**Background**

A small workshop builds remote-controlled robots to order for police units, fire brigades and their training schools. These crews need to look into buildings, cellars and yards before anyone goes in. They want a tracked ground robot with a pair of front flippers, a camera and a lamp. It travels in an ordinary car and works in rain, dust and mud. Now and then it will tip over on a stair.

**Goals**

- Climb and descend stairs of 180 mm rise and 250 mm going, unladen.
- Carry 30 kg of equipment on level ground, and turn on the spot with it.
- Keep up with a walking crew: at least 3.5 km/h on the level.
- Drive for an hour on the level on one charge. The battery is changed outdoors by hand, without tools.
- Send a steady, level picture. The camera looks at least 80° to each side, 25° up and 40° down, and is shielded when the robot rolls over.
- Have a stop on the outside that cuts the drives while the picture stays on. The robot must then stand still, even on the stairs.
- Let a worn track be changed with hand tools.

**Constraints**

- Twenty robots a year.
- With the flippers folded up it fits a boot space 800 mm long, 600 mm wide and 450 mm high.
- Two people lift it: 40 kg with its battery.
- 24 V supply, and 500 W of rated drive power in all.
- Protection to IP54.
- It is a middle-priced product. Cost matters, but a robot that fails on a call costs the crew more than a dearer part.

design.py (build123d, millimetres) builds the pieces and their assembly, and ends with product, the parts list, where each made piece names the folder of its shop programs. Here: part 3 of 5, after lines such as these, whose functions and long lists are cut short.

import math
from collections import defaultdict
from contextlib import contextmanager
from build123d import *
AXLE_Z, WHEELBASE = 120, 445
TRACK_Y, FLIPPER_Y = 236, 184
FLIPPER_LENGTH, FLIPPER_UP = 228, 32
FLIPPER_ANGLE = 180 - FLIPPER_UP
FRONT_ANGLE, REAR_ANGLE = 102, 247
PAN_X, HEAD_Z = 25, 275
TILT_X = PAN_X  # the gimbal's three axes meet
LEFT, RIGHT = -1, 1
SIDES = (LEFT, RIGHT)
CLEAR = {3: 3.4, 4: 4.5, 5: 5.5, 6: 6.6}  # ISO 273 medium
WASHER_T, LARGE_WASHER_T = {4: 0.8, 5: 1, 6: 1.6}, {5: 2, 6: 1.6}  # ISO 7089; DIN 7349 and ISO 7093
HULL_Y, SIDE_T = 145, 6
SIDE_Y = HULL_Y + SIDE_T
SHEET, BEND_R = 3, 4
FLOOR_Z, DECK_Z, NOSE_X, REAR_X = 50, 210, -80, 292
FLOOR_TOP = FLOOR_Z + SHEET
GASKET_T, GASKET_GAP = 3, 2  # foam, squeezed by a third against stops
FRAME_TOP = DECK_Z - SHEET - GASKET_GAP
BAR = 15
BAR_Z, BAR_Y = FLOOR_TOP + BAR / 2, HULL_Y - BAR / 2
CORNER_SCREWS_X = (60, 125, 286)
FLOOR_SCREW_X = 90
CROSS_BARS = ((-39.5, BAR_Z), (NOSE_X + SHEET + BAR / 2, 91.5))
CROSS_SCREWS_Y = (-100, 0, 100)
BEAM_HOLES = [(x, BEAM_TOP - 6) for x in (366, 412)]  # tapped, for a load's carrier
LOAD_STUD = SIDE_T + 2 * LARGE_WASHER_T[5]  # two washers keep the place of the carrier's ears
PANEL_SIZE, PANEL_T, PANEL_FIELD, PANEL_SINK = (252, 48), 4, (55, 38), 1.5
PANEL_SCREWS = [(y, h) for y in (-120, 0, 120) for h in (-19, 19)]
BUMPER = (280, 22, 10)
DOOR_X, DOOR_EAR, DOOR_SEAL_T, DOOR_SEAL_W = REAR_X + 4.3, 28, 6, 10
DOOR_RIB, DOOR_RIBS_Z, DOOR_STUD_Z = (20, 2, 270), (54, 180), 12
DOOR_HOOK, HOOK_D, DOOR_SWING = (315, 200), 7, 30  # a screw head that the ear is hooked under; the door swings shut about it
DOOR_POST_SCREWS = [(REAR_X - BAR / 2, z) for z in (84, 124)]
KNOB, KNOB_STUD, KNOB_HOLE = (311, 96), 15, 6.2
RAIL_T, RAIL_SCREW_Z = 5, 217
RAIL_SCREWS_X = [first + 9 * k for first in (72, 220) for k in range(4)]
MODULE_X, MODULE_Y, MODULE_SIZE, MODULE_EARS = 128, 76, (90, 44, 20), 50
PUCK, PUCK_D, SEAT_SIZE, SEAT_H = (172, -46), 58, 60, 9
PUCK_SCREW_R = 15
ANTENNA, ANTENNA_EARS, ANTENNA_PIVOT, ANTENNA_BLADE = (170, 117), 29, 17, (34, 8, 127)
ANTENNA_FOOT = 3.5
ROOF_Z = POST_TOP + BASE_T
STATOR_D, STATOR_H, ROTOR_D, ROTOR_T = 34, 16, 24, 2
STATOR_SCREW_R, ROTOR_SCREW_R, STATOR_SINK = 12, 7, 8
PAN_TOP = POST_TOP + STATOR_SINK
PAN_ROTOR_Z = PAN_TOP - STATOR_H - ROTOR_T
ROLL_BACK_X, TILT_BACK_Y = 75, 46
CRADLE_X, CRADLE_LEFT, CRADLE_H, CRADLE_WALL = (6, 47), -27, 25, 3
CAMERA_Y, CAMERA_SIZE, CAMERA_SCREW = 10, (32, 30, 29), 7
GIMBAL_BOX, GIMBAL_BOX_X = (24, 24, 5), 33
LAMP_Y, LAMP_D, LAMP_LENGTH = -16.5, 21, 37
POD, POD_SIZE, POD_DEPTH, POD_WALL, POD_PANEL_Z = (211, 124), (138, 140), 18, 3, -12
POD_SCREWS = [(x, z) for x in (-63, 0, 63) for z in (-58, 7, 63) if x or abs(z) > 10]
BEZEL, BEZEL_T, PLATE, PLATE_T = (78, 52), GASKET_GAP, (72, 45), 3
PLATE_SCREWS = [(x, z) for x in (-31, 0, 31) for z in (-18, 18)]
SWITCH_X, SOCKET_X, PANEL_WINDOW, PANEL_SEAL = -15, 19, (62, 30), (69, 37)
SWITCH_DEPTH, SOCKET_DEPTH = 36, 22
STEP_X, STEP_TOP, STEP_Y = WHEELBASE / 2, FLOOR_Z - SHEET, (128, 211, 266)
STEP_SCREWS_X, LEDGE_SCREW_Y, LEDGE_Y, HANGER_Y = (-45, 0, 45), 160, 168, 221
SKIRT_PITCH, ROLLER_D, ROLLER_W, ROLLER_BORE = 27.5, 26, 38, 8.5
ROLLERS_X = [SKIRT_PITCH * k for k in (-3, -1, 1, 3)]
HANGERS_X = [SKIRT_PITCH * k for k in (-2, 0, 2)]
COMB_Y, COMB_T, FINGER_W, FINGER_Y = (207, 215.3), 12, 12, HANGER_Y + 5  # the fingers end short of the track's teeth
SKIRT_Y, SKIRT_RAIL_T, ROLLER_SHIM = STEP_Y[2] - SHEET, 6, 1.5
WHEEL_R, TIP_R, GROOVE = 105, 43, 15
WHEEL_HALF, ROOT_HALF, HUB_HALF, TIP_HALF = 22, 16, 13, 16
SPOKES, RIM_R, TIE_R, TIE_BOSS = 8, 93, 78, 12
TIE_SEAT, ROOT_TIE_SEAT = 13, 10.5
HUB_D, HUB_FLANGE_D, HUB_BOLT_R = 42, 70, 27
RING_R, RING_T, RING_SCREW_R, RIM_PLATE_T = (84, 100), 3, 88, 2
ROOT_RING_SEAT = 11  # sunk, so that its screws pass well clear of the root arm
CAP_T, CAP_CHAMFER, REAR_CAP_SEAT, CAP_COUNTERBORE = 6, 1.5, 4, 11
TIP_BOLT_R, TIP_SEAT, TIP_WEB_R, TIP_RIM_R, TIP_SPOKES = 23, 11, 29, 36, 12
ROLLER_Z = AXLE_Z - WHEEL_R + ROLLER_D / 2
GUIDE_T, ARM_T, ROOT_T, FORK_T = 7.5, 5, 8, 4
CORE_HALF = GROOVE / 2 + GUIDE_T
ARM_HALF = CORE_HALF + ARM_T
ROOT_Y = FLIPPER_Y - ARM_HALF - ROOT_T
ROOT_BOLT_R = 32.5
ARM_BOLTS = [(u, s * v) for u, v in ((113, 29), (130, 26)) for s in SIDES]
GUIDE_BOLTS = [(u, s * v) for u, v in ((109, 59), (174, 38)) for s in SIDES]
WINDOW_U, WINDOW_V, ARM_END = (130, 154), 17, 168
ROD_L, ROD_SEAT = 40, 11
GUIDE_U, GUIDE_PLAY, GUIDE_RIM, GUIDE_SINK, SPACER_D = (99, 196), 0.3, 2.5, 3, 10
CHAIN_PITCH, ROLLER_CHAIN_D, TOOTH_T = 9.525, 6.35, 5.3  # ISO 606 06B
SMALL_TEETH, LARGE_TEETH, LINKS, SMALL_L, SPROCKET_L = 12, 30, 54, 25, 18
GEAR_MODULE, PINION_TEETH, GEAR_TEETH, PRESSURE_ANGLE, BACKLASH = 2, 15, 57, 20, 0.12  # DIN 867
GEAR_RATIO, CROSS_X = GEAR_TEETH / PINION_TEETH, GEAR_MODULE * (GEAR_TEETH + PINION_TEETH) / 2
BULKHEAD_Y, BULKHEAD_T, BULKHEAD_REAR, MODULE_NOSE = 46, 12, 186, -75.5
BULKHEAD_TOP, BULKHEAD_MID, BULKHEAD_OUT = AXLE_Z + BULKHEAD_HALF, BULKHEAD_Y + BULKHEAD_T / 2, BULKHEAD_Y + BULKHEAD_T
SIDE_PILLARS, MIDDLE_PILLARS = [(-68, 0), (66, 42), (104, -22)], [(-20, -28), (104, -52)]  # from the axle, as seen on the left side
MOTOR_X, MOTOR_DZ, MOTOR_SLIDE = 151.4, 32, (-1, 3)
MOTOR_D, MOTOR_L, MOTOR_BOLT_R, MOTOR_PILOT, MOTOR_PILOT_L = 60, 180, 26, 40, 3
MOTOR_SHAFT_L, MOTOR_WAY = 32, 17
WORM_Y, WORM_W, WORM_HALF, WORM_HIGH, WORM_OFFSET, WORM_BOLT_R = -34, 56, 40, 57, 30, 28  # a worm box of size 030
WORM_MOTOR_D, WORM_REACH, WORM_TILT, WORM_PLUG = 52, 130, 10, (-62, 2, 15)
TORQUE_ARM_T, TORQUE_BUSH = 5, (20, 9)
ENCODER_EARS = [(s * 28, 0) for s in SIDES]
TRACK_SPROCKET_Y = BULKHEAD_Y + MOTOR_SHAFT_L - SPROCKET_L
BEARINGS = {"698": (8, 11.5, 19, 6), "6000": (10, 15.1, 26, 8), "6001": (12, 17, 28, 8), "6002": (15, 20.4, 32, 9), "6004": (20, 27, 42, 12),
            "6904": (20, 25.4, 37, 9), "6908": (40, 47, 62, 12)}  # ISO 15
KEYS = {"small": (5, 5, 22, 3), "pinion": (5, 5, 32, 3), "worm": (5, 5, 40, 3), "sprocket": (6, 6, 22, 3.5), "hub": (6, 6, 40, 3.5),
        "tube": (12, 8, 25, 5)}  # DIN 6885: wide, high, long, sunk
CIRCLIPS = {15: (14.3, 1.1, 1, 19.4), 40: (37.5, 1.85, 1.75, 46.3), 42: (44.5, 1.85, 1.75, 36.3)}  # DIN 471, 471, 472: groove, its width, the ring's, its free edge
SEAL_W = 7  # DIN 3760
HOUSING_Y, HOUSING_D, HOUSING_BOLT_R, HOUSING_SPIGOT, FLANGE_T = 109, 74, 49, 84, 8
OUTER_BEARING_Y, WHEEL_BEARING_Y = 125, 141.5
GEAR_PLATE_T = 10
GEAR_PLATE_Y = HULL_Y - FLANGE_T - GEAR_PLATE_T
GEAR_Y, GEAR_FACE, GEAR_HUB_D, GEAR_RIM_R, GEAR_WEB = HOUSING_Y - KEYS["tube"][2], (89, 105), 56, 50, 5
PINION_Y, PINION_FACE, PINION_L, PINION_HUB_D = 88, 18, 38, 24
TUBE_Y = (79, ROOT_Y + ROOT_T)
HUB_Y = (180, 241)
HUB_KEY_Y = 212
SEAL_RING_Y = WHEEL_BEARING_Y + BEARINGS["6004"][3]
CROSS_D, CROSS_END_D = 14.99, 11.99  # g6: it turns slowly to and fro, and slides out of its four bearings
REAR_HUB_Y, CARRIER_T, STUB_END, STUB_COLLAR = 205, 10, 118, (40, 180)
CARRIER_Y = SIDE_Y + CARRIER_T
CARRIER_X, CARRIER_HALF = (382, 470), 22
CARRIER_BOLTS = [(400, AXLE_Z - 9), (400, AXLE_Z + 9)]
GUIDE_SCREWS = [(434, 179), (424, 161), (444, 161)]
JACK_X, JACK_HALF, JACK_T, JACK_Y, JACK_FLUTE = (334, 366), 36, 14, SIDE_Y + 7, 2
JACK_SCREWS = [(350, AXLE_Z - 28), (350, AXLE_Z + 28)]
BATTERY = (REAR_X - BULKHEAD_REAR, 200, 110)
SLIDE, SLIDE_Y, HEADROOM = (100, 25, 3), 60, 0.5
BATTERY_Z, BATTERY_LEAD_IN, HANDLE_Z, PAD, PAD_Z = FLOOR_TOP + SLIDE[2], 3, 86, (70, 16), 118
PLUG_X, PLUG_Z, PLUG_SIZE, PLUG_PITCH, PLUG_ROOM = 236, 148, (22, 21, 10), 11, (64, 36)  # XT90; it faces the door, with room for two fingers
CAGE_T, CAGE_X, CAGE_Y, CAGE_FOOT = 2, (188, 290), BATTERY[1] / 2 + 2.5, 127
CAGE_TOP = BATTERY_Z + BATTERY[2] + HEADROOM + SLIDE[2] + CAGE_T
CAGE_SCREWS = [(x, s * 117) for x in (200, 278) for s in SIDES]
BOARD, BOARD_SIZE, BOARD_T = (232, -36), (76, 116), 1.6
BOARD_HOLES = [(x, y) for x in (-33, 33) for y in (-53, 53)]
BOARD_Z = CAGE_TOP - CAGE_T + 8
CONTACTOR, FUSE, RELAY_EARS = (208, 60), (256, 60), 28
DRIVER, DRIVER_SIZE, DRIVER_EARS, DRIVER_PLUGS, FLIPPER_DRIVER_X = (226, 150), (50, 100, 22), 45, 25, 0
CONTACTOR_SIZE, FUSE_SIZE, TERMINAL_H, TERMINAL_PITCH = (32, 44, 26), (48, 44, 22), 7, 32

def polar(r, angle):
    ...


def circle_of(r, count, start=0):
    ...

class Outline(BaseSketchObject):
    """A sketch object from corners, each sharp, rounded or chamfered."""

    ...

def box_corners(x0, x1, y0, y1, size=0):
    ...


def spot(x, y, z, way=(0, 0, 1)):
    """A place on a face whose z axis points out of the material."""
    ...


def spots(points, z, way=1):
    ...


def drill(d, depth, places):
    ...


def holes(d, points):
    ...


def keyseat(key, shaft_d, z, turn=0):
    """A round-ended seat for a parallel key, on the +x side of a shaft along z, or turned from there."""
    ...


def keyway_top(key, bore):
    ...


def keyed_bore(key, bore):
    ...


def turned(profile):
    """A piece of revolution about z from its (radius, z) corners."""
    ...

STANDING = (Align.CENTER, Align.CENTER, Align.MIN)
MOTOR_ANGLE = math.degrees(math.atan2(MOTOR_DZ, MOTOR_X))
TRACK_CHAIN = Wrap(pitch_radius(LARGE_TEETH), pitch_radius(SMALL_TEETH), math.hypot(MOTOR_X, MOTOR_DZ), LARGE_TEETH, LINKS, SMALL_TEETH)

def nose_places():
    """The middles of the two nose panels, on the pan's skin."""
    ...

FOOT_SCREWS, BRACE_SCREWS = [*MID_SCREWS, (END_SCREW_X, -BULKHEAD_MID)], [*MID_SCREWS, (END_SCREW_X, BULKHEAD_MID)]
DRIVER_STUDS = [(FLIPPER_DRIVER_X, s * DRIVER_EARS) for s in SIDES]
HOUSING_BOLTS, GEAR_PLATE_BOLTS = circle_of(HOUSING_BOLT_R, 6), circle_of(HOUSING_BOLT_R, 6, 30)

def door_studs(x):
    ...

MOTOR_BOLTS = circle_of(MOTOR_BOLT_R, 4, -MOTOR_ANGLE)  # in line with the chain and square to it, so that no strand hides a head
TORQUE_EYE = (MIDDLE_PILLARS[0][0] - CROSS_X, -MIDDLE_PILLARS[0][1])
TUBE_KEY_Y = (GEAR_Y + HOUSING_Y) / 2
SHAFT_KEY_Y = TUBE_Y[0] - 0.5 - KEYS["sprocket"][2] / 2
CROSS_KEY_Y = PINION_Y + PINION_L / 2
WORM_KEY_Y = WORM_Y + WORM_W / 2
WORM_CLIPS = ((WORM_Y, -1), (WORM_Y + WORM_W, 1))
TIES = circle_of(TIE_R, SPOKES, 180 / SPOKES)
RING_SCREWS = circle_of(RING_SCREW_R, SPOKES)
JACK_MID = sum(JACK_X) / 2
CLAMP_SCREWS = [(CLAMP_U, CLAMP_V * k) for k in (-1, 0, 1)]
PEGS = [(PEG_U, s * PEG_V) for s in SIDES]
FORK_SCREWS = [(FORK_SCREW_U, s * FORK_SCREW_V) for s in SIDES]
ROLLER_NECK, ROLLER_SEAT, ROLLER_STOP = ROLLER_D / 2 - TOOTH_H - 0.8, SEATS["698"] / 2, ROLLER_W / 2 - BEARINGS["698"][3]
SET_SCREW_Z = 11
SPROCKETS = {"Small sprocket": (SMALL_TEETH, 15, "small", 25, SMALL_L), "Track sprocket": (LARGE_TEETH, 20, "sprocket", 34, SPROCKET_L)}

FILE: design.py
def gear_face(teeth):
    """Involute teeth, one of them on +x."""
    pitch = GEAR_MODULE * teeth / 2
    base, root, tip = pitch * math.cos(math.radians(PRESSURE_ANGLE)), pitch - 1.25 * GEAR_MODULE, pitch + GEAR_MODULE

    def roll(r):
        angle = math.acos(min(base / r, 1))
        return math.degrees(math.tan(angle) - angle)

    half = 90 / teeth - math.degrees(BACKLASH / 4 / pitch) + roll(pitch)
    start = max(base, root)
    radii, edges = [start + (tip - start) * (k / 5) ** 1.5 for k in range(6)], []
    for k in range(teeth):
        middle = 360 * k / teeth
        rising, falling = ([polar(r, middle + s * (half - roll(r))) for r in radii] for s in SIDES)
        foot, heel, next_foot = (polar(root, middle + turn + s * (half - roll(start))) for turn, s in ((0, -1), (0, 1), (360 / teeth, -1)))
        edges += [Edge.make_spline([Vector(p) for p in rising]), Edge.make_three_point_arc(rising[-1], polar(tip, middle), falling[-1]),
                  Edge.make_spline([Vector(p) for p in falling[::-1]]), Edge.make_three_point_arc(heel, polar(root, middle + 180 / teeth), next_foot)]
        if root < base:
            edges += [Edge.make_line(foot, rising[0]), Edge.make_line(falling[0], heel)]
    return Face(Wire(edges))


PINION_SCREW = spot(-PINION_HUB_D / 2, 0, (PINION_FACE + PINION_L) / 2, (-1, 0, 0))


def make_pinion():
    with BuildPart() as pinion:
        with BuildSketch():
            add(gear_face(PINION_TEETH))
        extrude(amount=PINION_FACE)
        Cylinder(PINION_HUB_D / 2, PINION_L, align=STANDING)
        with BuildSketch():
            Circle(7.5)
            Rectangle(keyway_top("pinion", 15), KEYS["pinion"][0], align=(Align.MIN, Align.CENTER))
        extrude(amount=PINION_L, mode=Mode.SUBTRACT)
        drill(4, PINION_HUB_D / 2, [PINION_SCREW])
    return pinion.part


def make_flipper_gear():
    """Lies as on the flipper tube; its hub's step bears on the bearing's inner ring only."""
    middle, hub = sum(GEAR_FACE) / 2, GEAR_HUB_D / 2
    with BuildPart() as gear:
        with BuildSketch(Plane.XY.offset(GEAR_FACE[0])):
            add(gear_face(GEAR_TEETH))
            Circle(GEAR_RIM_R, mode=Mode.SUBTRACT)
        extrude(amount=GEAR_FACE[1] - GEAR_FACE[0])
        with BuildSketch(Plane.XY.offset(middle)):
            Circle(GEAR_RIM_R)
            holes(17, circle_of((hub + GEAR_RIM_R) / 2, 8))
        extrude(amount=GEAR_WEB / 2, both=True)
        with BuildSketch(Plane.XZ):
            Outline([(0, GEAR_Y), (hub, GEAR_Y, -0.5), (hub, HOUSING_Y - 1), (BEARINGS["6908"][1] / 2, HOUSING_Y - 1), (BEARINGS["6908"][1] / 2, HOUSING_Y), (0, HOUSING_Y)])
        revolve(axis=Axis.Z)
        with BuildSketch():
            Circle(20)
            Rectangle(2 * keyway_top("tube", 40), KEYS["tube"][0])
        extrude(amount=HOUSING_Y, mode=Mode.SUBTRACT)
    return gear.part


def make_chain(wrap, gap_angle):
    with BuildPart() as chain:
        with BuildSketch():
            with Locations(*wrap.places(wrap.teeth, gap_angle)):
                Circle(ROLLER_CHAIN_D / 2)
        extrude(amount=6, both=True)
        with BuildSketch(Plane.XY.offset(2.9), Plane.XY.offset(-5.3)):
            add(wrap.face(3.8))
            add(wrap.face(-3.8), mode=Mode.SUBTRACT)
        extrude(amount=2.4)
    return chain.part


MOTOR_KEY_Z = MOTOR_SHAFT_L - SMALL_L / 2


def make_track_motor():
    """Flange at z = 0: planetary head, motor, brake, encoder and plug lie behind it."""
    r = MOTOR_D / 2
    with BuildPart() as motor:
        with BuildSketch(Plane.XZ):
            Outline([(7.55, MOTOR_PILOT_L), (MOTOR_PILOT / 2, MOTOR_PILOT_L, -0.5), (MOTOR_PILOT / 2, 0), (r, 0, -0.5), (r, -52), (r - 1.5, -52), (r - 1.5, -56), (r, -56), (r, -132),
                     (r - 2, -132), (r - 2, -160), (r - 6, -160), (r - 6, 6 - MOTOR_L, -1), (9, 6 - MOTOR_L), (9, -MOTOR_L), (0, -MOTOR_L), (0, -25.1), (7.55, -25.1)])
        revolve(axis=Axis.Z)
        drill(5, 12, spots(MOTOR_BOLTS, 0))
    return motor.part


def make_motor_shaft():
    with BuildPart() as shaft:
        with BuildSketch(Plane.XZ):
            Outline([(0, -25), (7.5, -25), (7.5, MOTOR_SHAFT_L, -0.5), (0, MOTOR_SHAFT_L)])
        revolve(axis=Axis.Z)
        keyseat("small", 15, MOTOR_KEY_Z)
    return shaft.part


WORM_BOLTS = circle_of(WORM_BOLT_R, 4, 45)


def make_worm_motor():
    """Flange at z = 0, output axis along z; the first stage and the motor point along -x, on the -y side."""
    with BuildPart() as unit:
        with BuildSketch():
            Outline([(-WORM_HALF, WORM_HALF, 14), (WORM_HALF, WORM_HALF, 14), (WORM_HALF, -WORM_HIGH, 12), (-WORM_HALF, -WORM_HIGH, 1)])
        extrude(amount=WORM_W)
        with BuildSketch(Plane.YZ.offset(-WORM_HALF)):
            with Locations((-WORM_OFFSET, WORM_W / 2)):
                Circle(WORM_MOTOR_D / 2)
        extrude(amount=WORM_HALF - WORM_REACH)
        with Locations(spot(*WORM_PLUG, (0, -1, 0))):
            Cylinder(6, 16, align=STANDING)
        drill(26.1, WORM_W, [spot(0, 0, WORM_W)])
        drill(5, 12, spots(WORM_BOLTS, 0, -1))
    return unit.part


def make_worm_hub():
    with BuildPart() as hub:
        with BuildSketch():
            Circle(13)
            keyed_bore("worm", 15.02)
        extrude(amount=WORM_W)
    return hub.part


def make_encoder_case():
    with BuildPart() as case:
        with BuildSketch():
            Circle(21)
            SlotCenterToCenter(2 * ENCODER_EARS[1][0], 12)
            holes(22.1, [(0, 0)])
            holes(5, ENCODER_EARS)
        extrude(amount=12)
    return case.part


ENCODER_SCREW = spot(0, -11.5, 15, (0, -1, 0))


def make_encoder_hub():
    with BuildPart() as hub:
        with BuildSketch(Plane.XZ):
            Outline(box_corners(7.52, 11, 1, 18))
        revolve(axis=Axis.Z)
        drill(3, 5, [ENCODER_SCREW])
    return hub.part


def make_driver():
    wide, long, high = DRIVER_SIZE
    with BuildPart() as driver:
        with BuildSketch():
            RectangleRounded(wide, long, 3)
            holes(CLEAR[4], [(0, s * DRIVER_EARS) for s in SIDES])
        extrude(amount=3)
        Box(wide - 2, long - 22, high - 8, align=STANDING)
        with GridLocations(0, 2 * DRIVER_PLUGS, 1, 2):  # plugs for supply, motor and signals
            Box(36, 12, high, align=STANDING)
    return driver.part


def make_battery():
    """The middle of its rear lower edge lies at the origin."""
    long, wide, high = BATTERY
    with BuildPart() as battery:
        with BuildSketch():
            Outline(box_corners(-long, 0, -wide / 2, wide / 2, 5))
        extrude(amount=high)
        with BuildSketch(Plane.XZ):
            Outline([(-long, 0, -BATTERY_LEAD_IN), (0, 0), (0, high), (-long, high, -BATTERY_LEAD_IN)])
        extrude(amount=wide / 2, both=True, mode=Mode.INTERSECT)
        with Locations((0, 0, PLUG_Z - BATTERY_Z)):  # room for plug, leads and fingers, and the socket in its end
            Box(2 * (REAR_X - PLUG_X), *PLUG_ROOM, mode=Mode.SUBTRACT)
            Box(2 * (REAR_X - PLUG_X + 8), PLUG_SIZE[1] - 3, PLUG_SIZE[2] - 3, mode=Mode.SUBTRACT)
        with Locations((0, 0, HANDLE_Z - BATTERY_Z)):  # sunk handle
            Box(50, 90, 44, mode=Mode.SUBTRACT)
            Box(6, 90, 10, align=(Align.MAX, Align.CENTER, Align.CENTER))
    return battery.part


def make_battery_plug():
    """Its nose points along -x."""
    long, wide, high = PLUG_SIZE
    with BuildPart() as plug:
        Box(long, wide, high, align=(Align.MIN, Align.CENTER, Align.CENTER))
        Box(7.5, wide - 2.95, high - 2.95, align=(Align.MAX, Align.CENTER, Align.CENTER))
        drill(6, long + 7.5, [spot(long, s * PLUG_PITCH / 2, 0, (1, 0, 0)) for s in SIDES])
    return plug.part


def make_gimbal_controller():
    with BuildPart() as case:
        with BuildSketch():
            RectangleRounded(*GIMBAL_BOX[:2], 2)
        extrude(amount=GIMBAL_BOX[2])
    return case.part


def eared_box(size, ears, flange, terminal, pitch):
    """A case along y with a screw ear at each end and two terminal blocks on top, pitch apart in x or y."""
    wide, long, high = size
    with BuildPart() as case:
        with BuildSketch():
            SlotCenterToCenter(2 * ears, 10, rotation=90)
            holes(CLEAR[4], [(0, s * ears) for s in SIDES])
        extrude(amount=flange)
        with BuildSketch():
            RectangleRounded(wide, long, 3)
        extrude(amount=high - TERMINAL_H)
        with Locations(*[(s * pitch[0] / 2, s * pitch[1] / 2) for s in SIDES]):
            Box(*terminal, high, align=STANDING)
    return case.part


def make_contactor():
    return eared_box(CONTACTOR_SIZE, RELAY_EARS, 4, (CONTACTOR_SIZE[0] - 4, 10), (0, TERMINAL_PITCH))


def make_fuse_holder():
    return eared_box(FUSE_SIZE, RELAY_EARS, 4, (FUSE_SIZE[0] - 4, 10), (0, TERMINAL_PITCH))


def make_deck_module():
    return eared_box((MODULE_SIZE[1], MODULE_SIZE[0], MODULE_SIZE[2]), MODULE_EARS, 2, (36, 14), (0, 70))


def make_stop_button():
    return turned([(0, -SWITCH_DEPTH), (9.5, -SWITCH_DEPTH), (9.5, -14), (11, -14), (11, 0), (14, 0), (14, 3), (12, 3), (12, 8), (16, 8, 1), (16, 21, 4), (0, 23)])


def make_blanking_plug():
    return turned([(0, -10), (11, -10), (11, 0), (14, 0), (14, 3, -1), (0, 3)])


def make_main_switch():
    with BuildPart() as switch:
        with BuildSketch(Plane.XZ):
            Outline([(0, -SWITCH_DEPTH), (10, -SWITCH_DEPTH), (10, -14), (11, -14), (11, 0), (14, 0), (14, 4, -1), (9, 4), (9, 8), (0, 8)])
        revolve(axis=Axis.Z)
        with BuildSketch(Plane.XY.offset(8)):
            SlotOverall(26, 8, rotation=90)
        extrude(amount=12)
    return switch.part


def panel_socket(poles):
    """An insert with a keyway and holes for its poles."""
    with BuildPart() as socket:
        with BuildSketch(Plane.XZ):
            Outline([(0, -SOCKET_DEPTH), (6.5, -SOCKET_DEPTH), (6.5, -10), (8, -10), (8, 0), (10, 0), (10, 6, -1), (6, 6), (6, 1), (0, 1)])
        revolve(axis=Axis.Z)
        with BuildSketch(Plane.XY.offset(1)):
            Circle(4.1)
            with Locations(*circle_of(2.5, poles, 45)):
                Circle(0.75, mode=Mode.SUBTRACT)
            with Locations((0, 4.1)):
                Rectangle(1.5, 1.6, mode=Mode.SUBTRACT)
        extrude(amount=4)
    return socket.part


def make_socket():
    return panel_socket(4)


def make_charging_socket():  # female, as the battery keeps its contacts live
    return panel_socket(2)


def make_star_knob():
    with BuildPart() as knob:
        with BuildSketch(Plane.XY.offset(14)):
            Circle(20)
            holes(13, circle_of(22, 6))
        extrude(amount=14)
        Cylinder(8, 14, align=STANDING)
        with BuildSketch(Plane.XZ):  # the cone finds the door's hole and draws the door onto its seal
            Outline([(0, -KNOB_STUD), (3, -KNOB_STUD, -2.4), (3, 0), (0, 0)])
        revolve(axis=Axis.Z)
    return knob.part


def make_load_knob():
    with BuildPart() as knob:
        with BuildSketch(Plane.XY.offset(6)):
            Circle(12.5)
            holes(8, circle_of(14.5, 6))
        extrude(amount=10)
        Cylinder(6, 6, align=STANDING)
        with BuildSketch(Plane.XZ):
            Outline([(0, -LOAD_STUD), (2.5, -LOAD_STUD, -0.6), (2.5, 0), (0, 0)])
        revolve(axis=Axis.Z)
    return knob.part


def make_antenna_base():
    wide, thick, _ = ANTENNA_BLADE
    with BuildPart() as base:
        with BuildSketch():
            SlotCenterToCenter(2 * ANTENNA_EARS, 11)
            holes(CLEAR[4], [(s * ANTENNA_EARS, 0) for s in SIDES])
        extrude(amount=ANTENNA_FOOT)
        Box(wide + 12, 11, ANTENNA_PIVOT + 6, align=STANDING)
        with Locations((0, 0, ANTENNA_PIVOT - thick / 2 - 1)):
            Box(wide, 11, 20, align=STANDING, mode=Mode.SUBTRACT)
    return base.part


def make_antenna_blade():
    wide, thick, long = ANTENNA_BLADE
    with BuildPart() as blade:
        with BuildSketch(Plane.YZ):
            Outline([(-thick / 2, -thick / 2, thick / 2), (thick / 2, -thick / 2, thick / 2), (thick / 2, long, 1.5), (-thick / 2, long, 1.5)])
        extrude(amount=wide / 2, both=True)
    return blade.part


def make_puck():
    with BuildPart() as puck:
        with BuildSketch(Plane.XZ):
            Outline([(0, 0), (PUCK_D / 2 - 4, 0), (PUCK_D / 2 - 4, 2), (PUCK_D / 2, 2), (PUCK_D / 2, 12, 2), (0, 12)])
        revolve(axis=Axis.Z)
        drill(3, 7, spots([(s * PUCK_SCREW_R, 0) for s in SIDES], 0, -1))
    return puck.part


def make_gimbal_motor():
    """Back at z = 0, output at the top."""
    r = STATOR_D / 2
    with BuildPart() as case:
        with BuildSketch(Plane.XZ):
            Outline([(0, 0), (r, 0, -0.8), (r, STATOR_H, -0.8), (6.05, STATOR_H), (6.05, 7.9), (0, 7.9)])
        revolve(axis=Axis.Z)
        drill(3, 6, spots([(s * STATOR_SCREW_R, 0) for s in SIDES], 0, -1))
        drill(ROTOR_D + 0.4, 3.1, [spot(0, 0, STATOR_H)])
    return case.part


def make_gimbal_rotor():
    top = STATOR_H + ROTOR_T
    with BuildPart() as rotor:
        with BuildSketch(Plane.XZ):
            Outline([(0, 8), (6, 8), (6, STATOR_H - 3), (ROTOR_D / 2, STATOR_H - 3), (ROTOR_D / 2, top, -0.3), (0, top)])
        revolve(axis=Axis.Z)
        drill(3, 4, spots([(0, s * ROTOR_SCREW_R) for s in SIDES], top))
    return rotor.part


def make_camera():
    """Back at z = 0, looking along +z."""
    long, wide, high = CAMERA_SIZE
    with BuildPart() as camera:
        with BuildSketch():
            RectangleRounded(wide, high, 5)
        extrude(amount=long)
        chamfer(camera.edges().group_by(Axis.Z)[-1], 2)
        Cylinder(11, long + 5, align=STANDING)
        drill(17, 2, [spot(0, 0, long + 5)])
        drill(3, 6, spots([(s * CAMERA_SCREW, 0) for s in SIDES], 0, -1))
    return camera.part


def make_lens(d):
    return turned([(0, 0), (d / 2, 0), (d / 2, 0.8), (d / 4, 1.6), (0, 1.8)])


def make_lamp():
    r = LAMP_D / 2
    with BuildPart() as lamp:
        with BuildSketch(Plane.XZ):
            Outline([(0, 0), (r - 1, 0), (r - 1, 4), (r, 4), (r, 24), (r - 0.6, 24), (r - 0.6, 25), (r, 25), (r, LAMP_LENGTH, -1.5), (8, LAMP_LENGTH), (8, LAMP_LENGTH - 1), (0, LAMP_LENGTH - 1)])
        revolve(axis=Axis.Z)
        drill(3, 6, [spot(0, 0, 0, (0, 0, -1))])
    return lamp.part


# ================================================================ assembly: each copy's place, body and step
PLACES, BODIES, JOINS, STEPS, MOVING = defaultdict(list), {"hull": []}, [], [[]], ["hull"]
UP, DOWN, FRONT, REAR = (0, 0, 1), (0, 0, -1), (-1, 0, 0), (1, 0, 0)
NAMES = {LEFT: "left", RIGHT: "right"}
FITTED = {side: {} for side in SIDES}  # copies that later steps, couples and drives name


def numbers(vector):
    return [round(v, 4) + 0.0 for v in vector]

def own_z(place):
    return tuple(numbers(Plane(place).z_dir))


def copy_of(name, place, body=None):
    PLACES[name].append(place)
    copy = f"{name}-{len(PLACES[name])}"
    BODIES.setdefault(body or MOVING[-1], []).append(copy)
    return copy


def step(copies, way, travel=80, **words):
    STEPS[-1].append({"put": list(copies), **(words or {"from": numbers(way), "travel": travel})})


def put(name, place, way=None, travel=80, body=None, join=None, **words):
    """Fits one copy; it comes along its own z axis unless a way is given."""
    copy = copy_of(name, place, body)
    step([copy], way or own_z(place), travel, **words)
    if join:
        JOINS.append([copy, *join])
    return copy


def put_all(name, places, travel=60, join=None, **words):
    """Fits copies that each come along their own z axis."""
    by_way = defaultdict(list)
    for place in places:
        by_way[own_z(place)].append(copy_of(name, place))
    for way, copies in by_way.items():
        step(copies, way, travel, **words)
        JOINS.extend([copy, *join] for copy in copies if join)


def bed(copy, *others):
    """Screwed faces that are bedded in polyurethane sealant, so that no water passes the seam or its screw holes."""
    JOINS.extend([copy, other, "glue"] for other in others)


def put_sealed(d, length, places):
    """Screws through the floor, each on a bonded sealing washer."""
    for place in places:
        step([copy_of(f"Sealing {part} M{d}", place) for part in ("washer", "lip")], own_z(place))
    put_all(f"Screw M{d}x{length}", [place * Pos(Z=1) for place in places])


def put_washered(name, d, places, large=False):
    """Screws or nuts, each on a washer."""
    put_all(f"{'Large washer' if large else 'Washer'} M{d}", places)
    put_all(name, [place * Pos(Z=(LARGE_WASHER_T if large else WASHER_T)[d]) for place in places])


def put_unit(fixed, moving, place, body, way, travel=80, turn=0):
    """Fits a bought unit: its case, and the part that turns with another body."""
    pair = [copy_of(fixed, place), copy_of(moving, place * Rot(Z=turn), body)]
    step(pair, way, travel)
    return pair


def put_bearing(code, place, way, housing, inner_body):
    outer, inner = put_unit(f"Bearing {code} outer ring", f"Bearing {code} inner ring", place, inner_body, way, 120)
    JOINS.append([outer, housing, "press"])
    return inner


@contextmanager
def group(name, way=None, travel=150, **words):
    """What is fitted inside is built aside, then goes in as one."""
    STEPS.append([])
    yield
    steps = STEPS.pop()
    STEPS[0].append({"group": name, "steps": steps})
    step(["@" + name], way, travel, **words)


@contextmanager
def on(body):
    MOVING.append(body)
    yield
    MOVING.pop()


def axial(x, y, z, way, angle=0):
    """z along way * y; x turned from the robot's +x toward its top."""
    a, b = polar(1, angle)
    return Plane((x, y, z), (a, 0, b), (0, way, 0)).location


def upright(side, inner, thick):
    """For a plate that is drawn in the robot's x and z."""
    return axial(0, side * inner + (thick if side == RIGHT else 0), 0, -1)


def flank(side, points, y, way=1):
    return [spot(x, side * y, z, (0, side * way, 0)) for x, z in points]


def within(place, points, z, way=1):
    return [place * p for p in spots(points, z, way)]


def over(place):
    """The same place turned over about its x axis."""
    return place * Rot(X=180)


def fit_sprocket(name, place, way):
    teeth, bore, key, hub, length = SPROCKETS[name]
    sprocket = put(name, place, way)
    put("Set screw M4x8" if hub - bore > 12 else "Set screw M4x6", place * spot(-bore / 2 - (8 if hub - bore > 12 else 6), 0, min(SET_SCREW_Z, length - 4), (-1, 0, 0)), travel=14)
    return sprocket


def fit_key(key, shaft, shaft_d, z):
    wide, high, long, sunk = KEYS[key]
    return put(f"Key {wide}x{high}x{long}", shaft * Pos(shaft_d / 2 - sunk, 0, z), Plane(shaft).x_dir, 9)


def build_hull():
    pan = put("Hull pan", Location())
    put_all("Clinch nut M4", [p for place in nose_places() for p in within(place, PANEL_SCREWS, -SHEET, -1)], 20, (pan, "press"))
    for x, y in DRIVER_STUDS:
        put("Stud M4x12", Pos(x, y, FLOOR_Z), DOWN, 20, join=(pan, "press"))
    for side in SIDES:
        FITTED[side]["corner bar"] = put("Corner bar", Pos(0, side * BAR_Y, BAR_Z))
    bars = [put("Cross bar", Pos(x, 0, z) * Rot(Y=turn), (0, 1, 0), 300) for (x, z), turn in zip(CROSS_BARS, (0, 90))]
    bed(pan, *bars, *[FITTED[side]["corner bar"] for side in SIDES])
    FITTED["tub"] = [pan, *bars]
    put_all("Screw M5x12", spots([(FLOOR_SCREW_X, side * BAR_Y) for side in SIDES], FLOOR_Z, -1))
    put_all("Screw M4x12", spots([(CROSS_BARS[0][0], y) for y in CROSS_SCREWS_Y], FLOOR_Z, -1))
    bumper = Plane((NOSE_X, 0, CROSS_BARS[1][1]), (0, 1, 0), FRONT).location
    put("Bumper", bumper, join=(pan, "glue"))
    for name, z in (("Spacer sleeve", 0), ("Washer M4", BUMPER[2]), ("Screw M4x25", BUMPER[2] + 0.8)):
        put_all(name, within(bumper, [(y, 0) for y in CROSS_SCREWS_Y], z))
    for place in nose_places():
        put("Nose panel", place)
        put_all("Screw M4x10", within(place, PANEL_SCREWS, PANEL_T))
    put("Motor driver", Pos(FLIPPER_DRIVER_X, 0, FLOOR_TOP), path=[[0, 0, 12], [40, 0, 0], [0, 0, 200]])
    put_all("Lock nut M4", spots(DRIVER_STUDS, FLOOR_TOP + 3))
    put_all("Slide strip", [Pos(CAGE_X[1], side * SLIDE_Y, FLOOR_TOP) for side in SIDES], join=(pan, "glue"))


CROSS_ANGLE = (180 - GEAR_RATIO * FLIPPER_ANGLE - 180 / PINION_TEETH) % (360 / PINION_TEETH)  # the pinions' teeth stand in the gears' gaps
CROSS_PLACE = axial(CROSS_X, 0, AXLE_Z, 1, CROSS_ANGLE)


def fit_circlip(size, shaft, z, way, **words):
    """It bears on a face at z of the shaft, and comes from that side."""
    return put(f"Circlip {size}", shaft * Pos(Z=z - CIRCLIPS[size][2] * (way < 0)), Plane(shaft).z_dir * way, **words)


def fit_bulkhead(side):
    place = axial(0, side * BULKHEAD_Y, AXLE_Z, side)
    put_bearing("6002", place * Pos(CROSS_X, 0), (0, -side, 0), put("Bulkhead", place), "cross shaft")
    put_all("Side pillar", [place * Pos(x, z, BULKHEAD_T) for x, z in SIDE_PILLARS])
    put_washered("Screw M5x20", 5, within(place, SIDE_PILLARS, 0, -1), large=True)


def build_cross_shaft(pillar):
    worm, arm = axial(CROSS_X, WORM_Y, AXLE_Z, 1, WORM_TILT), axial(CROSS_X, WORM_Y - TORQUE_ARM_T, AXLE_Z, 1)
    with group("cross shaft", (0, 1, 0), 260):
        with on("cross shaft"):
            put("Cross shaft", CROSS_PLACE)
            fit_key("worm", CROSS_PLACE, 15, WORM_KEY_Y)
        FITTED["worm"] = put_unit("Flipper motor", "Flipper motor hub", worm, "cross shaft", (0, 1, 0), 200, WORM_TILT - CROSS_ANGLE)
        for z, way in WORM_CLIPS:
            fit_circlip(15, CROSS_PLACE, z, way, travel=160, body="cross shaft")
        eye = put("Torque arm", arm, (0, -1, 0), 120)
        put_all("Screw M5x16", within(worm, WORM_BOLTS, -TORQUE_ARM_T, -1))
        bush = put("Torque bush", arm * Pos(*TORQUE_EYE, (TORQUE_ARM_T - TORQUE_BUSH[1]) / 2), (0, -1, 0), join=(eye, "press"))
    JOINS.append([bush, pillar, "press"])


def fit_track_motor(side):
    name, slope = NAMES[side], side * MOTOR_ANGLE
    gap = slope + TRACK_CHAIN.far_gap(FRONT_ANGLE - slope)
    angle = gap + TRACK_CHAIN.step1 * round((180 - gap) / TRACK_CHAIN.step1)  # the set screw faces the rear door
    motor = axial(MOTOR_X, side * BULKHEAD_Y, AXLE_Z + side * MOTOR_DZ, side)
    spindle = motor * Rot(Z=-side * angle)
    with group(f"{name} motor", (0, -side, 0), 200):
        FITTED[side]["motor"] = put_unit("Track motor", "Track motor shaft", motor, f"{name} motor", (0, -side, 0), 200, -side * angle)
        with on(f"{name} motor"):
            fit_key("small", spindle, 15, MOTOR_KEY_Z)
    put_washered("Screw M5x20", 5, within(motor, MOTOR_BOLTS[1:], BULKHEAD_T))
    with on(f"{name} motor"):
        FITTED[side]["motor sprocket"] = fit_sprocket("Small sprocket", over(spindle * Pos(Z=MOTOR_SHAFT_L)), (0, side, 0))


def build_axle_unit(side):
    """Housing, flipper tube and track shaft, one inside the other; they go onto the pillars as one."""
    name, out, inward, fitted = NAMES[side], (0, side, 0), (0, -side, 0), FITTED[side]
    flipper, drive = f"{name} flipper", f"{name} drive"
    axle, shaft, tube = (axial(0, 0, AXLE_Z, side, angle) for angle in (0, FRONT_ANGLE, FLIPPER_ANGLE))
    with group(f"{name} axle unit", out, 120):
        housing = fitted["housing"] = put("Bearing housing", axle)
        outer = put_bearing("6908", axle * Pos(Z=OUTER_BEARING_Y), out, housing, flipper)
        put("Tube seal", axle * Pos(Z=HULL_Y - SEAL_W), join=(housing, "press"))
        sleeve_tube = put("Flipper tube", tube, body=flipper, join=(outer, "press"))  # a sleeve through the empty inner seat backs the bearing's inner ring
        inner = put_bearing("6908", axle * Pos(Z=HOUSING_Y), inward, housing, flipper)  # one mandrel pushes both rings; tube and housing stand on their flanges
        JOINS.append([inner, sleeve_tube, "press"])
        put_bearing("6001", axle * Pos(CROSS_X, 0, GEAR_PLATE_Y), inward, put("Gear plate", axle * Pos(Z=GEAR_PLATE_Y), inward), "cross shaft")
        put_all("Screw M5x16", within(axle, GEAR_PLATE_BOLTS, GEAR_PLATE_Y, -1))
        with on(flipper):
            for turn in (0, 180):
                fit_key("tube", tube * Rot(Z=turn), 40, TUBE_KEY_Y)
            fitted["gear"] = put("Flipper gear", tube, inward)
            fit_circlip(40, tube, GEAR_Y, -1)
            with group(f"{name} track shaft", out, 200):
                spindle = put("Track shaft", shaft, body=drive)
                JOINS.append([put_bearing("6004", shaft * Pos(Z=WHEEL_BEARING_Y), out, sleeve_tube, drive), spindle, "press"])
            fit_circlip(42, tube, SEAL_RING_Y, 1, travel=100)
            put("Shaft seal", axle * Pos(Z=TUBE_Y[1] - SEAL_W), travel=100, join=(sleeve_tube, "press"))
        with on(drive):
            bed(put("Seal ring", shaft * Pos(Z=SEAL_RING_Y), travel=100), spindle)
            fit_key("sprocket", shaft, 20, SHAFT_KEY_Y)
            fitted["track sprocket"] = fit_sprocket("Track sprocket", over(shaft * Pos(Z=TRACK_SPROCKET_Y + SPROCKET_L)), inward)
        _, ring = put_unit("Bearing 6002 outer ring", "Bearing 6002 inner ring", axle * Pos(Z=BULKHEAD_Y), drive, inward)
        JOINS.append([ring, spindle, "press"])
    put_washered("Screw M5x16", 5, within(axle, SIDE_PILLARS, GEAR_PLATE_Y + GEAR_PLATE_T), large=True)


def build_drive_module():
    """Every bearing of the front axle and the cross shaft lies in this one frame, which is built, and its chains set, on the bench."""
    posts = [(x, AXLE_Z + z) for x, z in MIDDLE_PILLARS]
    with group("drive module", path=[[0, 0, 6], [62, 0, 0], [0, 0, 200]]):
        fit_bulkhead(LEFT)
        pillars = [put("Middle pillar", axial(x, -BULKHEAD_Y, z, 1)) for x, z in posts]
        put_washered("Screw M5x20", 5, flank(LEFT, posts, BULKHEAD_OUT), large=True)
        build_cross_shaft(pillars[0])
        with group("right bulkhead", (0, 1, 0)):
            fit_bulkhead(RIGHT)
            encoder = axial(CROSS_X, BULKHEAD_Y, AXLE_Z, -1)
            put_unit("Flipper encoder", "Flipper encoder hub", encoder, "cross shaft", (0, -1, 0), turn=180)
            put_all("Screw M5x20", within(encoder, ENCODER_EARS, -BULKHEAD_T, -1))
        put_washered("Screw M5x20", 5, flank(RIGHT, posts, BULKHEAD_OUT), large=True)
        put("Set screw M3x4", encoder * Rot(Z=180) * ENCODER_SCREW, body="cross shaft")
        for side, name in NAMES.items():
            fit_track_motor(side)
            with on("cross shaft"):
                fit_key("pinion", CROSS_PLACE, 15, side * CROSS_KEY_Y)
                pinion = axial(CROSS_X, side * PINION_Y, AXLE_Z, side, CROSS_ANGLE)
                FITTED[side]["pinion"] = put("Pinion", pinion)
                put("Set screw M4x4", pinion * PINION_SCREW * Pos(Z=4 + (CROSS_D - PINION_HUB_D) / 2), travel=14)
            build_axle_unit(side)
            chain = axial(0, side * (TRACK_SPROCKET_Y + SPROCKET_L - TOOTH_T / 2), AXLE_Z, -1, side * MOTOR_ANGLE)
            FITTED[side]["track chain"] = put(f"{name.title()} track chain", chain, in_place="threaded")  # set again later with an L-key, through the battery's room
        put("Brace", Pos(Z=BULKHEAD_TOP))
        put_all("Screw M5x12", spots(BRACE_SCREWS, BULKHEAD_TOP + SHEET))


def build_electronics():
    ears = [(x, y + s * RELAY_EARS) for x, y in (CONTACTOR, FUSE) for s in SIDES]
    posts = [(BOARD[0] + x, BOARD[1] + y) for x, y in BOARD_HOLES]
    with group("electronics", UP):
        cage = put("Battery cage", Location())
        put_all("Clinch nut M4", spots(CAGE_SCREWS, FLOOR_TOP + CAGE_T), 20, (cage, "press"))
        put_all("Clinch nut M4", spots(ears, CAGE_TOP - CAGE_T, -1), 20, (cage, "press"))
        for x, y in posts:
            put("Standoff M3x8", Pos(x, y, CAGE_TOP - CAGE_T), DOWN, 20, join=(cage, "press"))
        put_all("Slide strip", [over(Pos(CAGE_X[1], side * SLIDE_Y, CAGE_TOP - CAGE_T)) for side in SIDES], 130, (cage, "glue"))
        put("Control board", Pos(*BOARD, BOARD_Z))
        put_all("Screw M3x6", spots(posts, BOARD_Z + BOARD_T))
        put("Contactor", Pos(*CONTACTOR, CAGE_TOP))
        put("Fuse holder", Pos(*FUSE, CAGE_TOP))
        put_all("Screw M4x8", spots(ears, CAGE_TOP + 4))
    put_sealed(4, 8, spots(CAGE_SCREWS, FLOOR_Z, -1))


def build_flipper(side):
    name, out, inward = NAMES[side], (0, side, 0), (0, -side, 0)
    axle, mid = (axial(0, side * y, AXLE_Z, side, FLIPPER_ANGLE) for y in (0, FLIPPER_Y))
    along, tip = Plane(mid).x_dir, mid * Pos(FLIPPER_LENGTH, 0)
    with on(f"{name} flipper"), group(f"{name} flipper", out, 120):
        put("Root arm", axle * Pos(Z=ROOT_Y))
        put("Arm plate", mid * Pos(Z=-ARM_HALF))
        put_all("Arm spacer", within(mid, ARM_BOLTS, -CORE_HALF))
        put_all("Screw M5x20", within(mid, ARM_BOLTS, -ARM_HALF - ROOT_T, -1))
        put("Guide plate", over(mid) * Pos(Z=GROOVE / 2), out)
        put("Guide core", mid)
        put("Guide plate", mid * Pos(Z=GROOVE / 2))
        for s, fastener in ((1, "Screw M6x35"), (-1, "Lock nut M6")):
            put_washered(fastener, 6, within(mid, GUIDE_BOLTS, s * (CORE_HALF - GUIDE_SINK), s))
        put("Arm plate", mid * Pos(Z=CORE_HALF))
        put_all("Screw M5x16", within(mid, ARM_BOLTS, ARM_HALF))
        for s, peg in ((1, "Set screw M4x10"), (-1, "Screw M4x10")):  # their tips peg the guide plates
            put_all(peg, within(mid, PEGS, s * ARM_HALF, s))
        put("Thumb nut", mid * spot(WINDOW_U[0], 0, 0, (1, 0, 0)), out)
        with group(f"{name} fork", along):
            block = put("Fork block", mid)
            put("Tension rod", mid * spot(WINDOW_U[1] + ROD_SEAT, 0, 0, (1, 0, 0)), -along, join=(block, "glue"))  # screwed in with strong threadlocker
            put("Fork plate", over(mid) * Pos(Z=ARM_HALF))
            with group(f"{name} tip wheel", out):
                with on(f"{name} tip wheel"):
                    with group(f"{name} inner tip disc", inward):
                        disc = put("Tip disc", over(tip))
                        rings = [put_bearing("6000", over(tip), out, disc, f"{name} flipper")]
                    with group(f"{name} outer tip disc", out):
                        FITTED[side]["tip"] = put("Tip disc", tip)
                        rings.append(put_bearing("6000", tip, inward, FITTED[side]["tip"], f"{name} flipper"))
                    for s, bolts in ((1, circle_of(TIP_BOLT_R, 3)), (-1, circle_of(TIP_BOLT_R, 3, 60))):
                        put_washered("Screw M4x30", 4, within(tip, bolts, s * TIP_SEAT, s))
                        put_washered("Lock nut M4", 4, within(tip, bolts, -s * TIP_SEAT, -s))
                put("Tip axle", tip)
                put_all("Tip spacer", [place * Pos(Z=BEARINGS["6000"][3]) for place in (tip, over(tip))])
            put("Fork plate", mid * Pos(Z=ARM_HALF))
            put_all("Sunk screw M4x12", [p for s in SIDES for p in within(mid, FORK_SCREWS, s * (ARM_HALF + FORK_T), s)])
            put_all("Screw M5x12", [tip * spot(0, 0, s * (ARM_HALF + FORK_T), (0, 0, s)) for s in SIDES])
        put_washered("Screw M4x12", 4, [p for s in SIDES for p in within(mid, CLAMP_SCREWS, s * ARM_HALF, s)])
    with on(f"{name} flipper"):
        put_all("Sunk screw M5x16", within(axle, circle_of(ROOT_BOLT_R, 6), ROOT_Y + ROOT_T))


def build_side(side):
    """The side plate goes over the housing's spigot."""
    out, inward, fitted = (0, side, 0), (0, -side, 0), FITTED[side]
    with group(f"{NAMES[side]} side", out, 200):
        plate = fitted["plate"] = put("Side plate", upright(side, HULL_Y, SIDE_T))
        fitted["door post"] = put("Door post", Pos(REAR_X - BAR / 2, side * BAR_Y), inward)
        put_all("Screw M5x20", flank(side, DOOR_POST_SCREWS, HULL_Y - BAR, -1))
        put_all("Cap screw M4x6", flank(side, [DOOR_HOOK], HULL_Y, -1))
        driver = Plane((DRIVER[0], side * HULL_Y, DRIVER[1]), UP, inward).location
        put("Motor driver", driver)
        put_all("Screw M4x8", within(driver, [(0, s * DRIVER_EARS) for s in SIDES], 3))
        put("Rail", upright(side, SIDE_Y, RAIL_T), out)
        put_all("Screw M4x10", flank(side, [(x, RAIL_SCREW_Z) for x in RAIL_SCREWS_X], SIDE_Y + RAIL_T))
    bed(plate, fitted["housing"], *FITTED["tub"], fitted["corner bar"], fitted["door post"])
    bed(fitted["door post"], fitted["corner bar"])
    put_all("Screw M5x16", flank(side, [*CROSS_BARS, *[(x, BAR_Z) for x in CORNER_SCREWS_X]], SIDE_Y))
    put_all("Screw M5x12", within(axial(0, 0, AXLE_Z, side), HOUSING_BOLTS, SIDE_Y))


def build_rear_axle():
    put("Cross tube", axial(WHEELBASE, 0, AXLE_Z, 1), REAR)
    for side in SIDES:
        out = (0, side, 0)
        put("Carrier guide", upright(side, SIDE_Y, SIDE_T), out)
        put_all("Screw M5x20", flank(side, GUIDE_SCREWS, SIDE_Y + SIDE_T))
        put_all("Lock nut M5", flank(side, GUIDE_SCREWS, HULL_Y, -1))
        put("Axle carrier", upright(side, SIDE_Y, CARRIER_T), out)
        put("Stub axle", axial(WHEELBASE, 0, AXLE_Z, side))
        put_all("Washer M6", flank(side, CARRIER_BOLTS, CARRIER_Y))
        put_all("Screw M6x18", flank(side, CARRIER_BOLTS, CARRIER_Y + 1.6))
        put("Jack block", axial(JACK_MID, side * SIDE_Y, AXLE_Z, side))
        put_all("Screw M5x20", flank(side, JACK_SCREWS, SIDE_Y + JACK_T))
        put("Thin nut M6", spot(JACK_X[1], side * JACK_Y, AXLE_Z, REAR), out)
        put("Jack screw", spot(CARRIER_X[0] - 40, side * JACK_Y, AXLE_Z, FRONT))


def fit_discs(name, mid, ring_seat, seat, ties, bolt, ring):
    """Two discs back to back, round a drive ring if the wheel is driven; the second has inserts for a rim ring. Gives that disc and the drive ring."""
    put(name, over(mid))
    teeth = put("Drive ring", ring, own_z(mid)) if ring else None
    disc = put(name, mid)
    put_all("Insert M5x8", within(mid, RING_SCREWS, ring_seat), 20, (disc, "press"))  # knurled, and melted in
    put_washered(bolt, 5, within(mid, ties, seat))
    put_washered("Lock nut M5", 5, within(mid, ties, -seat, -1))
    return disc, teeth


def fit_main_wheel(name, mid, plate_angle, driven):
    """plate_angle: where the two rim plates lie, in the wheel's own frame."""
    with group(name, own_z(mid)):
        wheel = fit_discs("Wheel disc", mid, WHEEL_HALF, TIE_SEAT, TIES, "Screw M5x35", mid if driven else None)
        face = mid * Pos(Z=WHEEL_HALF) * Rot(Z=plate_angle + 180 / SPOKES)
        put("Rim ring", face)
        for turn in (0, 180):
            put("Rim plate", face * Pos(Z=RING_T) * Rot(Z=turn - 180 / SPOKES))
        put_all("Screw M5x12", [face * Pos(*p, RING_T + RIM_PLATE_T * (k % 4 in (0, 3))) for k, p in enumerate(RING_SCREWS)])
    return wheel


def fit_track(side, kind, place, body):
    """An endless track, cured round its cord ply. With fork or axle run right in, its teeth lift over the far wheel's rim; then it is tightened."""
    with on(body), group(f"{NAMES[side]} {kind.lower()} track", in_place="wound"):
        ply = put(f"{kind} cord", place)
        return put(f"{kind} track", place, join=(ply, "overmould"), in_place="poured")  # the rubber is pressed round it


def fit_hub_sleeves(mid, count):
    put_all("Hub sleeve", [mid * Pos(x, y, -HUB_HALF) for x, y in circle_of(HUB_BOLT_R, count)])


def fit_end_screw(axle):
    put("End washer", axle * Pos(Z=HUB_Y[1]))
    put("Screw M6x12", axle * Pos(Z=HUB_Y[1] + SHEET))


def build_running_gear(side):
    name, out, inward, fitted = NAMES[side], (0, side, 0), (0, -side, 0), FITTED[side]
    front, rear = axial(0, 0, AXLE_Z, side, FRONT_ANGLE), axial(WHEELBASE, 0, AXLE_Z, side, REAR_ANGLE)
    with on(f"{name} drive"):
        fit_key("hub", front, 20, HUB_KEY_Y)
        with group(f"{name} front hub", out):
            put("Front hub", front)
            root = over(front * Pos(Z=FLIPPER_Y) * Rot(Z=45))
            with group(f"{name} root wheel", inward):
                _, fitted["root"] = fit_discs("Root disc", root, ROOT_RING_SEAT, ROOT_TIE_SEAT, TIES[::2], "Screw M5x30", front * Pos(Z=FLIPPER_Y))
                put("Rim ring", root * Pos(Z=ROOT_RING_SEAT))
                put_all("Screw M5x10", within(root, RING_SCREWS, ROOT_RING_SEAT + RING_T))
            fit_hub_sleeves(root, 4)
            put_washered("Screw M6x40", 6, within(root, circle_of(HUB_BOLT_R, 4), HUB_HALF), large=True)
        fit_end_screw(front)
    fitted["flipper track"] = fit_track(side, "Flipper", axial(0, side * FLIPPER_Y, AXLE_Z, -1, FLIPPER_ANGLE), f"{name} flipper")
    with on(f"{name} drive"):
        fitted["wheel"], fitted["front"] = fit_main_wheel(f"{name} front wheel", front * Pos(Z=TRACK_Y), side * 180 / SPOKES, True)
        fit_hub_sleeves(front * Pos(Z=TRACK_Y), 4)
        put("Front cap", front * Pos(Z=TRACK_Y + HUB_HALF))
        put_all("Sunk screw M6x45", within(front, circle_of(HUB_BOLT_R, 4), TRACK_Y + HUB_HALF + CAP_T))
    with on(f"{name} rear wheel"), group(f"{name} rear hub", out):
        hub = put("Rear hub", rear)
        put_bearing("6904", rear * Pos(Z=REAR_HUB_Y), inward, hub, "hull")
        put("Bearing spacer", rear * Pos(Z=REAR_HUB_Y + BEARINGS["6904"][3]), body="hull")
        put_bearing("6904", rear * Pos(Z=HUB_Y[1] - BEARINGS["6904"][3]), out, hub, "hull")
    fit_end_screw(rear)
    with on(f"{name} rear wheel"):
        fitted["rear"], _ = fit_main_wheel(f"{name} rear wheel", rear * Pos(Z=TRACK_Y), -side * (90 + 180 / SPOKES), False)
        fit_hub_sleeves(rear * Pos(Z=TRACK_Y), 3)
        put("Rear cap", rear * Pos(Z=TRACK_Y + HUB_HALF))
        put_all("Screw M6x45", within(rear, circle_of(HUB_BOLT_R, 3), TRACK_Y + HUB_HALF + REAR_CAP_SEAT))
    fitted["track"] = fit_track(side, "Main", axial(0, side * TRACK_Y, AXLE_Z, -1), "hull")


def build_step(side):
    name, base, out, inward = NAMES[side], Pos(STEP_X, 0) * Rot(Z=90 - 90 * side), (0, side, 0), (0, -side, 0)
    with group(f"{name} step", DOWN):
        put("Roller frame", base * Pos(Z=ROLLER_Z))
        for k, x in enumerate(ROLLERS_X, 1):
            axle = axial(STEP_X + x, 0, ROLLER_Z, side)
            with group(f"{name} roller {k}", out):
                with on(f"{name} roller {k}"):
                    roller = FITTED[side][f"roller {k}"] = put("Roller", axle * Pos(Z=TRACK_Y))
                    for y, way in ((TRACK_Y - ROLLER_W / 2, inward), (TRACK_Y + ROLLER_STOP, out)):
                        put_bearing("698", axle * Pos(Z=y), way, roller, "hull")
                put("Roller axle", axle)
                put("Roller shim", axle * Pos(Z=COMB_Y[1]), inward)
        put_all("Screw M4x16", flank(side, [(STEP_X + x, ROLLER_Z) for x in ROLLERS_X], COMB_Y[0], -1))
        put("Skirt rail", axial(STEP_X, side * (SKIRT_Y - SKIRT_RAIL_T), ROLLER_Z, side))
        put("Step bracket", base * Pos(Z=ROLLER_Z + COMB_T / 2))
        put("Step", base)
        put_all("Screw M4x20", within(base, [(x, HANGER_Y) for x in HANGERS_X], STEP_TOP))
        for screw, row in (("Screw M4x16", ROLLERS_X), ("Screw M4x8", HANGERS_X)):
            put_all(screw, flank(side, [(STEP_X + x, ROLLER_Z) for x in row], STEP_Y[2]))
        put("Step packer", base * Pos(Z=STEP_TOP))
        put_all("Screw M4x12", within(base, [(x, LEDGE_SCREW_Y) for x in STEP_SCREWS_X], FLOOR_Z))
    put_all("Screw M5x30", within(base, [(x, BAR_Y) for x in STEP_SCREWS_X], ROLLER_Z + COMB_T / 2, -1))


def build_pod(side):
    out = (0, side, 0)
    pod = Plane((POD[0], side * (SIDE_Y + GASKET_GAP), POD[1]), (-side, 0, 0), out).location
    bezel = pod * Pos(0, POD_PANEL_Z, POD_DEPTH)
    plate = bezel * Pos(Z=BEZEL_T)
    put("Pod gasket", pod * Pos(Z=-GASKET_GAP))
    put("Side pod", pod)
    put_all("Screw M4x25", within(pod, POD_SCREWS, POD_DEPTH))
    put("Bezel", bezel)
    put("Panel gasket", bezel)
    with group(f"{NAMES[side]} switch panel", out):
        put("Switch plate", plate)
        put("Blanking plug" if side == LEFT else "Main switch", plate * Pos(SWITCH_X, 0, PLATE_T))
        put("Panel nut M22", over(plate * Pos(SWITCH_X, 0)))
        put("Socket" if side == LEFT else "Charging socket", plate * Pos(SOCKET_X, 0, PLATE_T))
        put("Panel nut M16", over(plate * Pos(SOCKET_X, 0)))
    put_all("Tapping screw", within(plate, PLATE_SCREWS, PLATE_T))


def build_battery():
    battery = put("Battery", Pos(REAR_X, 0, BATTERY_Z), path=[[120, 0, 0], [0, 0, 200]])
    put("Battery plug", Pos(PLUG_X, 0, PLUG_Z), REAR, join=(battery, "press"))
    up, back = polar(1, DOOR_SWING)
    swing = {"at": [DOOR_HOOK[0], 0, DOOR_HOOK[1]], "axis": [0, 1, 0], "angle": -DOOR_SWING}
    with group("rear door", turn=swing, path=[numbers((14 * back, 0, -14 * up)), [32, 0, 0], numbers((-260 * back, 0, 260 * up))]):
        door = put("Rear door", Location())
        for stud in door_studs(DOOR_X):
            put("Stud M4x12", stud, FRONT, 20, join=(door, "press"))
        for z in DOOR_RIBS_Z:
            put("Door rib", Pos(DOOR_X + SHEET, 0, z), REAR)
        put_all("Lock nut M4", door_studs(DOOR_X + SHEET + DOOR_RIB[1]))
        put("Door seal", Plane((DOOR_X, 0, (FLOOR_Z + FRAME_TOP) / 2), (0, 1, 0), FRONT).location, join=(door, "glue"))
        put("Battery pad", Plane((DOOR_X, 0, PAD_Z), (0, 1, 0), FRONT).location, join=(door, "glue"))
    put_all("Star knob", [p for side in SIDES for p in flank(side, [KNOB], SIDE_Y)], 20)
    for y in (SIDE_Y, SIDE_Y + LARGE_WASHER_T[5]):
        put_all("Large washer M5", [p for side in SIDES for p in flank(side, BEAM_HOLES, y)], 20)
    put_all("Load knob", [p for side in SIDES for p in flank(side, BEAM_HOLES, SIDE_Y + 2 * LARGE_WASHER_T[5])], 20)


def build_head():
    level = Pos(Z=HEAD_Z)
    with group("gimbal", DOWN):
        FITTED["pan"] = put_unit("Gimbal motor", "Gimbal rotor", Plane((PAN_X, 0, PAN_TOP), (1, 0, 0), DOWN).location, "pan yoke", UP)
        with on("pan yoke"):
            put("Pan arm", Location(), DOWN)
            put_all("Screw M3x6", spots([(PAN_X, s * ROTOR_SCREW_R) for s in SIDES], PAN_ROTOR_Z - SHEET, -1))
            roll = Plane((ROLL_BACK_X, 0, HEAD_Z), UP, FRONT).location
            FITTED["roll"] = put_unit("Gimbal motor", "Gimbal rotor", roll, "roll yoke", FRONT)
            put_all("Screw M3x8", within(roll, [(s * STATOR_SCREW_R, 0) for s in SIDES], -SHEET, -1))
        with on("roll yoke"):
            put("Roll arm", level, FRONT)
            put_all("Screw M3x6", within(roll, [(0, s * ROTOR_SCREW_R) for s in SIDES], STATOR_H + ROTOR_T + SHEET))
        tilt = Plane((TILT_X, TILT_BACK_Y, HEAD_Z), (1, 0, 0), (0, -1, 0)).location
        with on("camera cradle"), group("camera", FRONT):
            cradle = put("Cradle", level)
            put("Gimbal controller", over(level * Pos(GIMBAL_BOX_X, 0, CRADLE_H / 2 - CRADLE_WALL)), join=(cradle, "glue"))
            camera, lamp = (Plane((CRADLE_X[0], y, HEAD_Z), (0, 1, 0), FRONT).location for y in (CAMERA_Y, LAMP_Y))
            for name, place, glass, depth in (("Camera", camera, "Camera lens", CAMERA_SIZE[0] + 3), ("Lamp", lamp, "Lamp lens", LAMP_LENGTH - 1)):
                step([copy_of(name, place), copy_of(glass, place * Pos(Z=depth))], FRONT)
            put_all("Screw M3x8", within(camera, [(s * CAMERA_SCREW, 0) for s in SIDES], -CRADLE_WALL, -1) + within(lamp, [(0, 0)], -CRADLE_WALL, -1))
            with on("roll yoke"):
                FITTED["tilt"] = put_unit("Gimbal motor", "Gimbal rotor", tilt, "camera cradle", (0, 1, 0), turn=90)
            put_all("Screw M3x6", within(tilt, [(s * ROTOR_SCREW_R, 0) for s in SIDES], STATOR_H + ROTOR_T + CRADLE_WALL), path=[[0, -12, 0], [0, 0, -40]])
        with on("roll yoke"):
            put_all("Screw M3x8", within(tilt, [(s * STATOR_SCREW_R, 0) for s in SIDES], -SHEET, -1))
    put_all("Screw M3x10", spots([(PAN_X + s * STATOR_SCREW_R, 0) for s in SIDES], ROOF_Z))
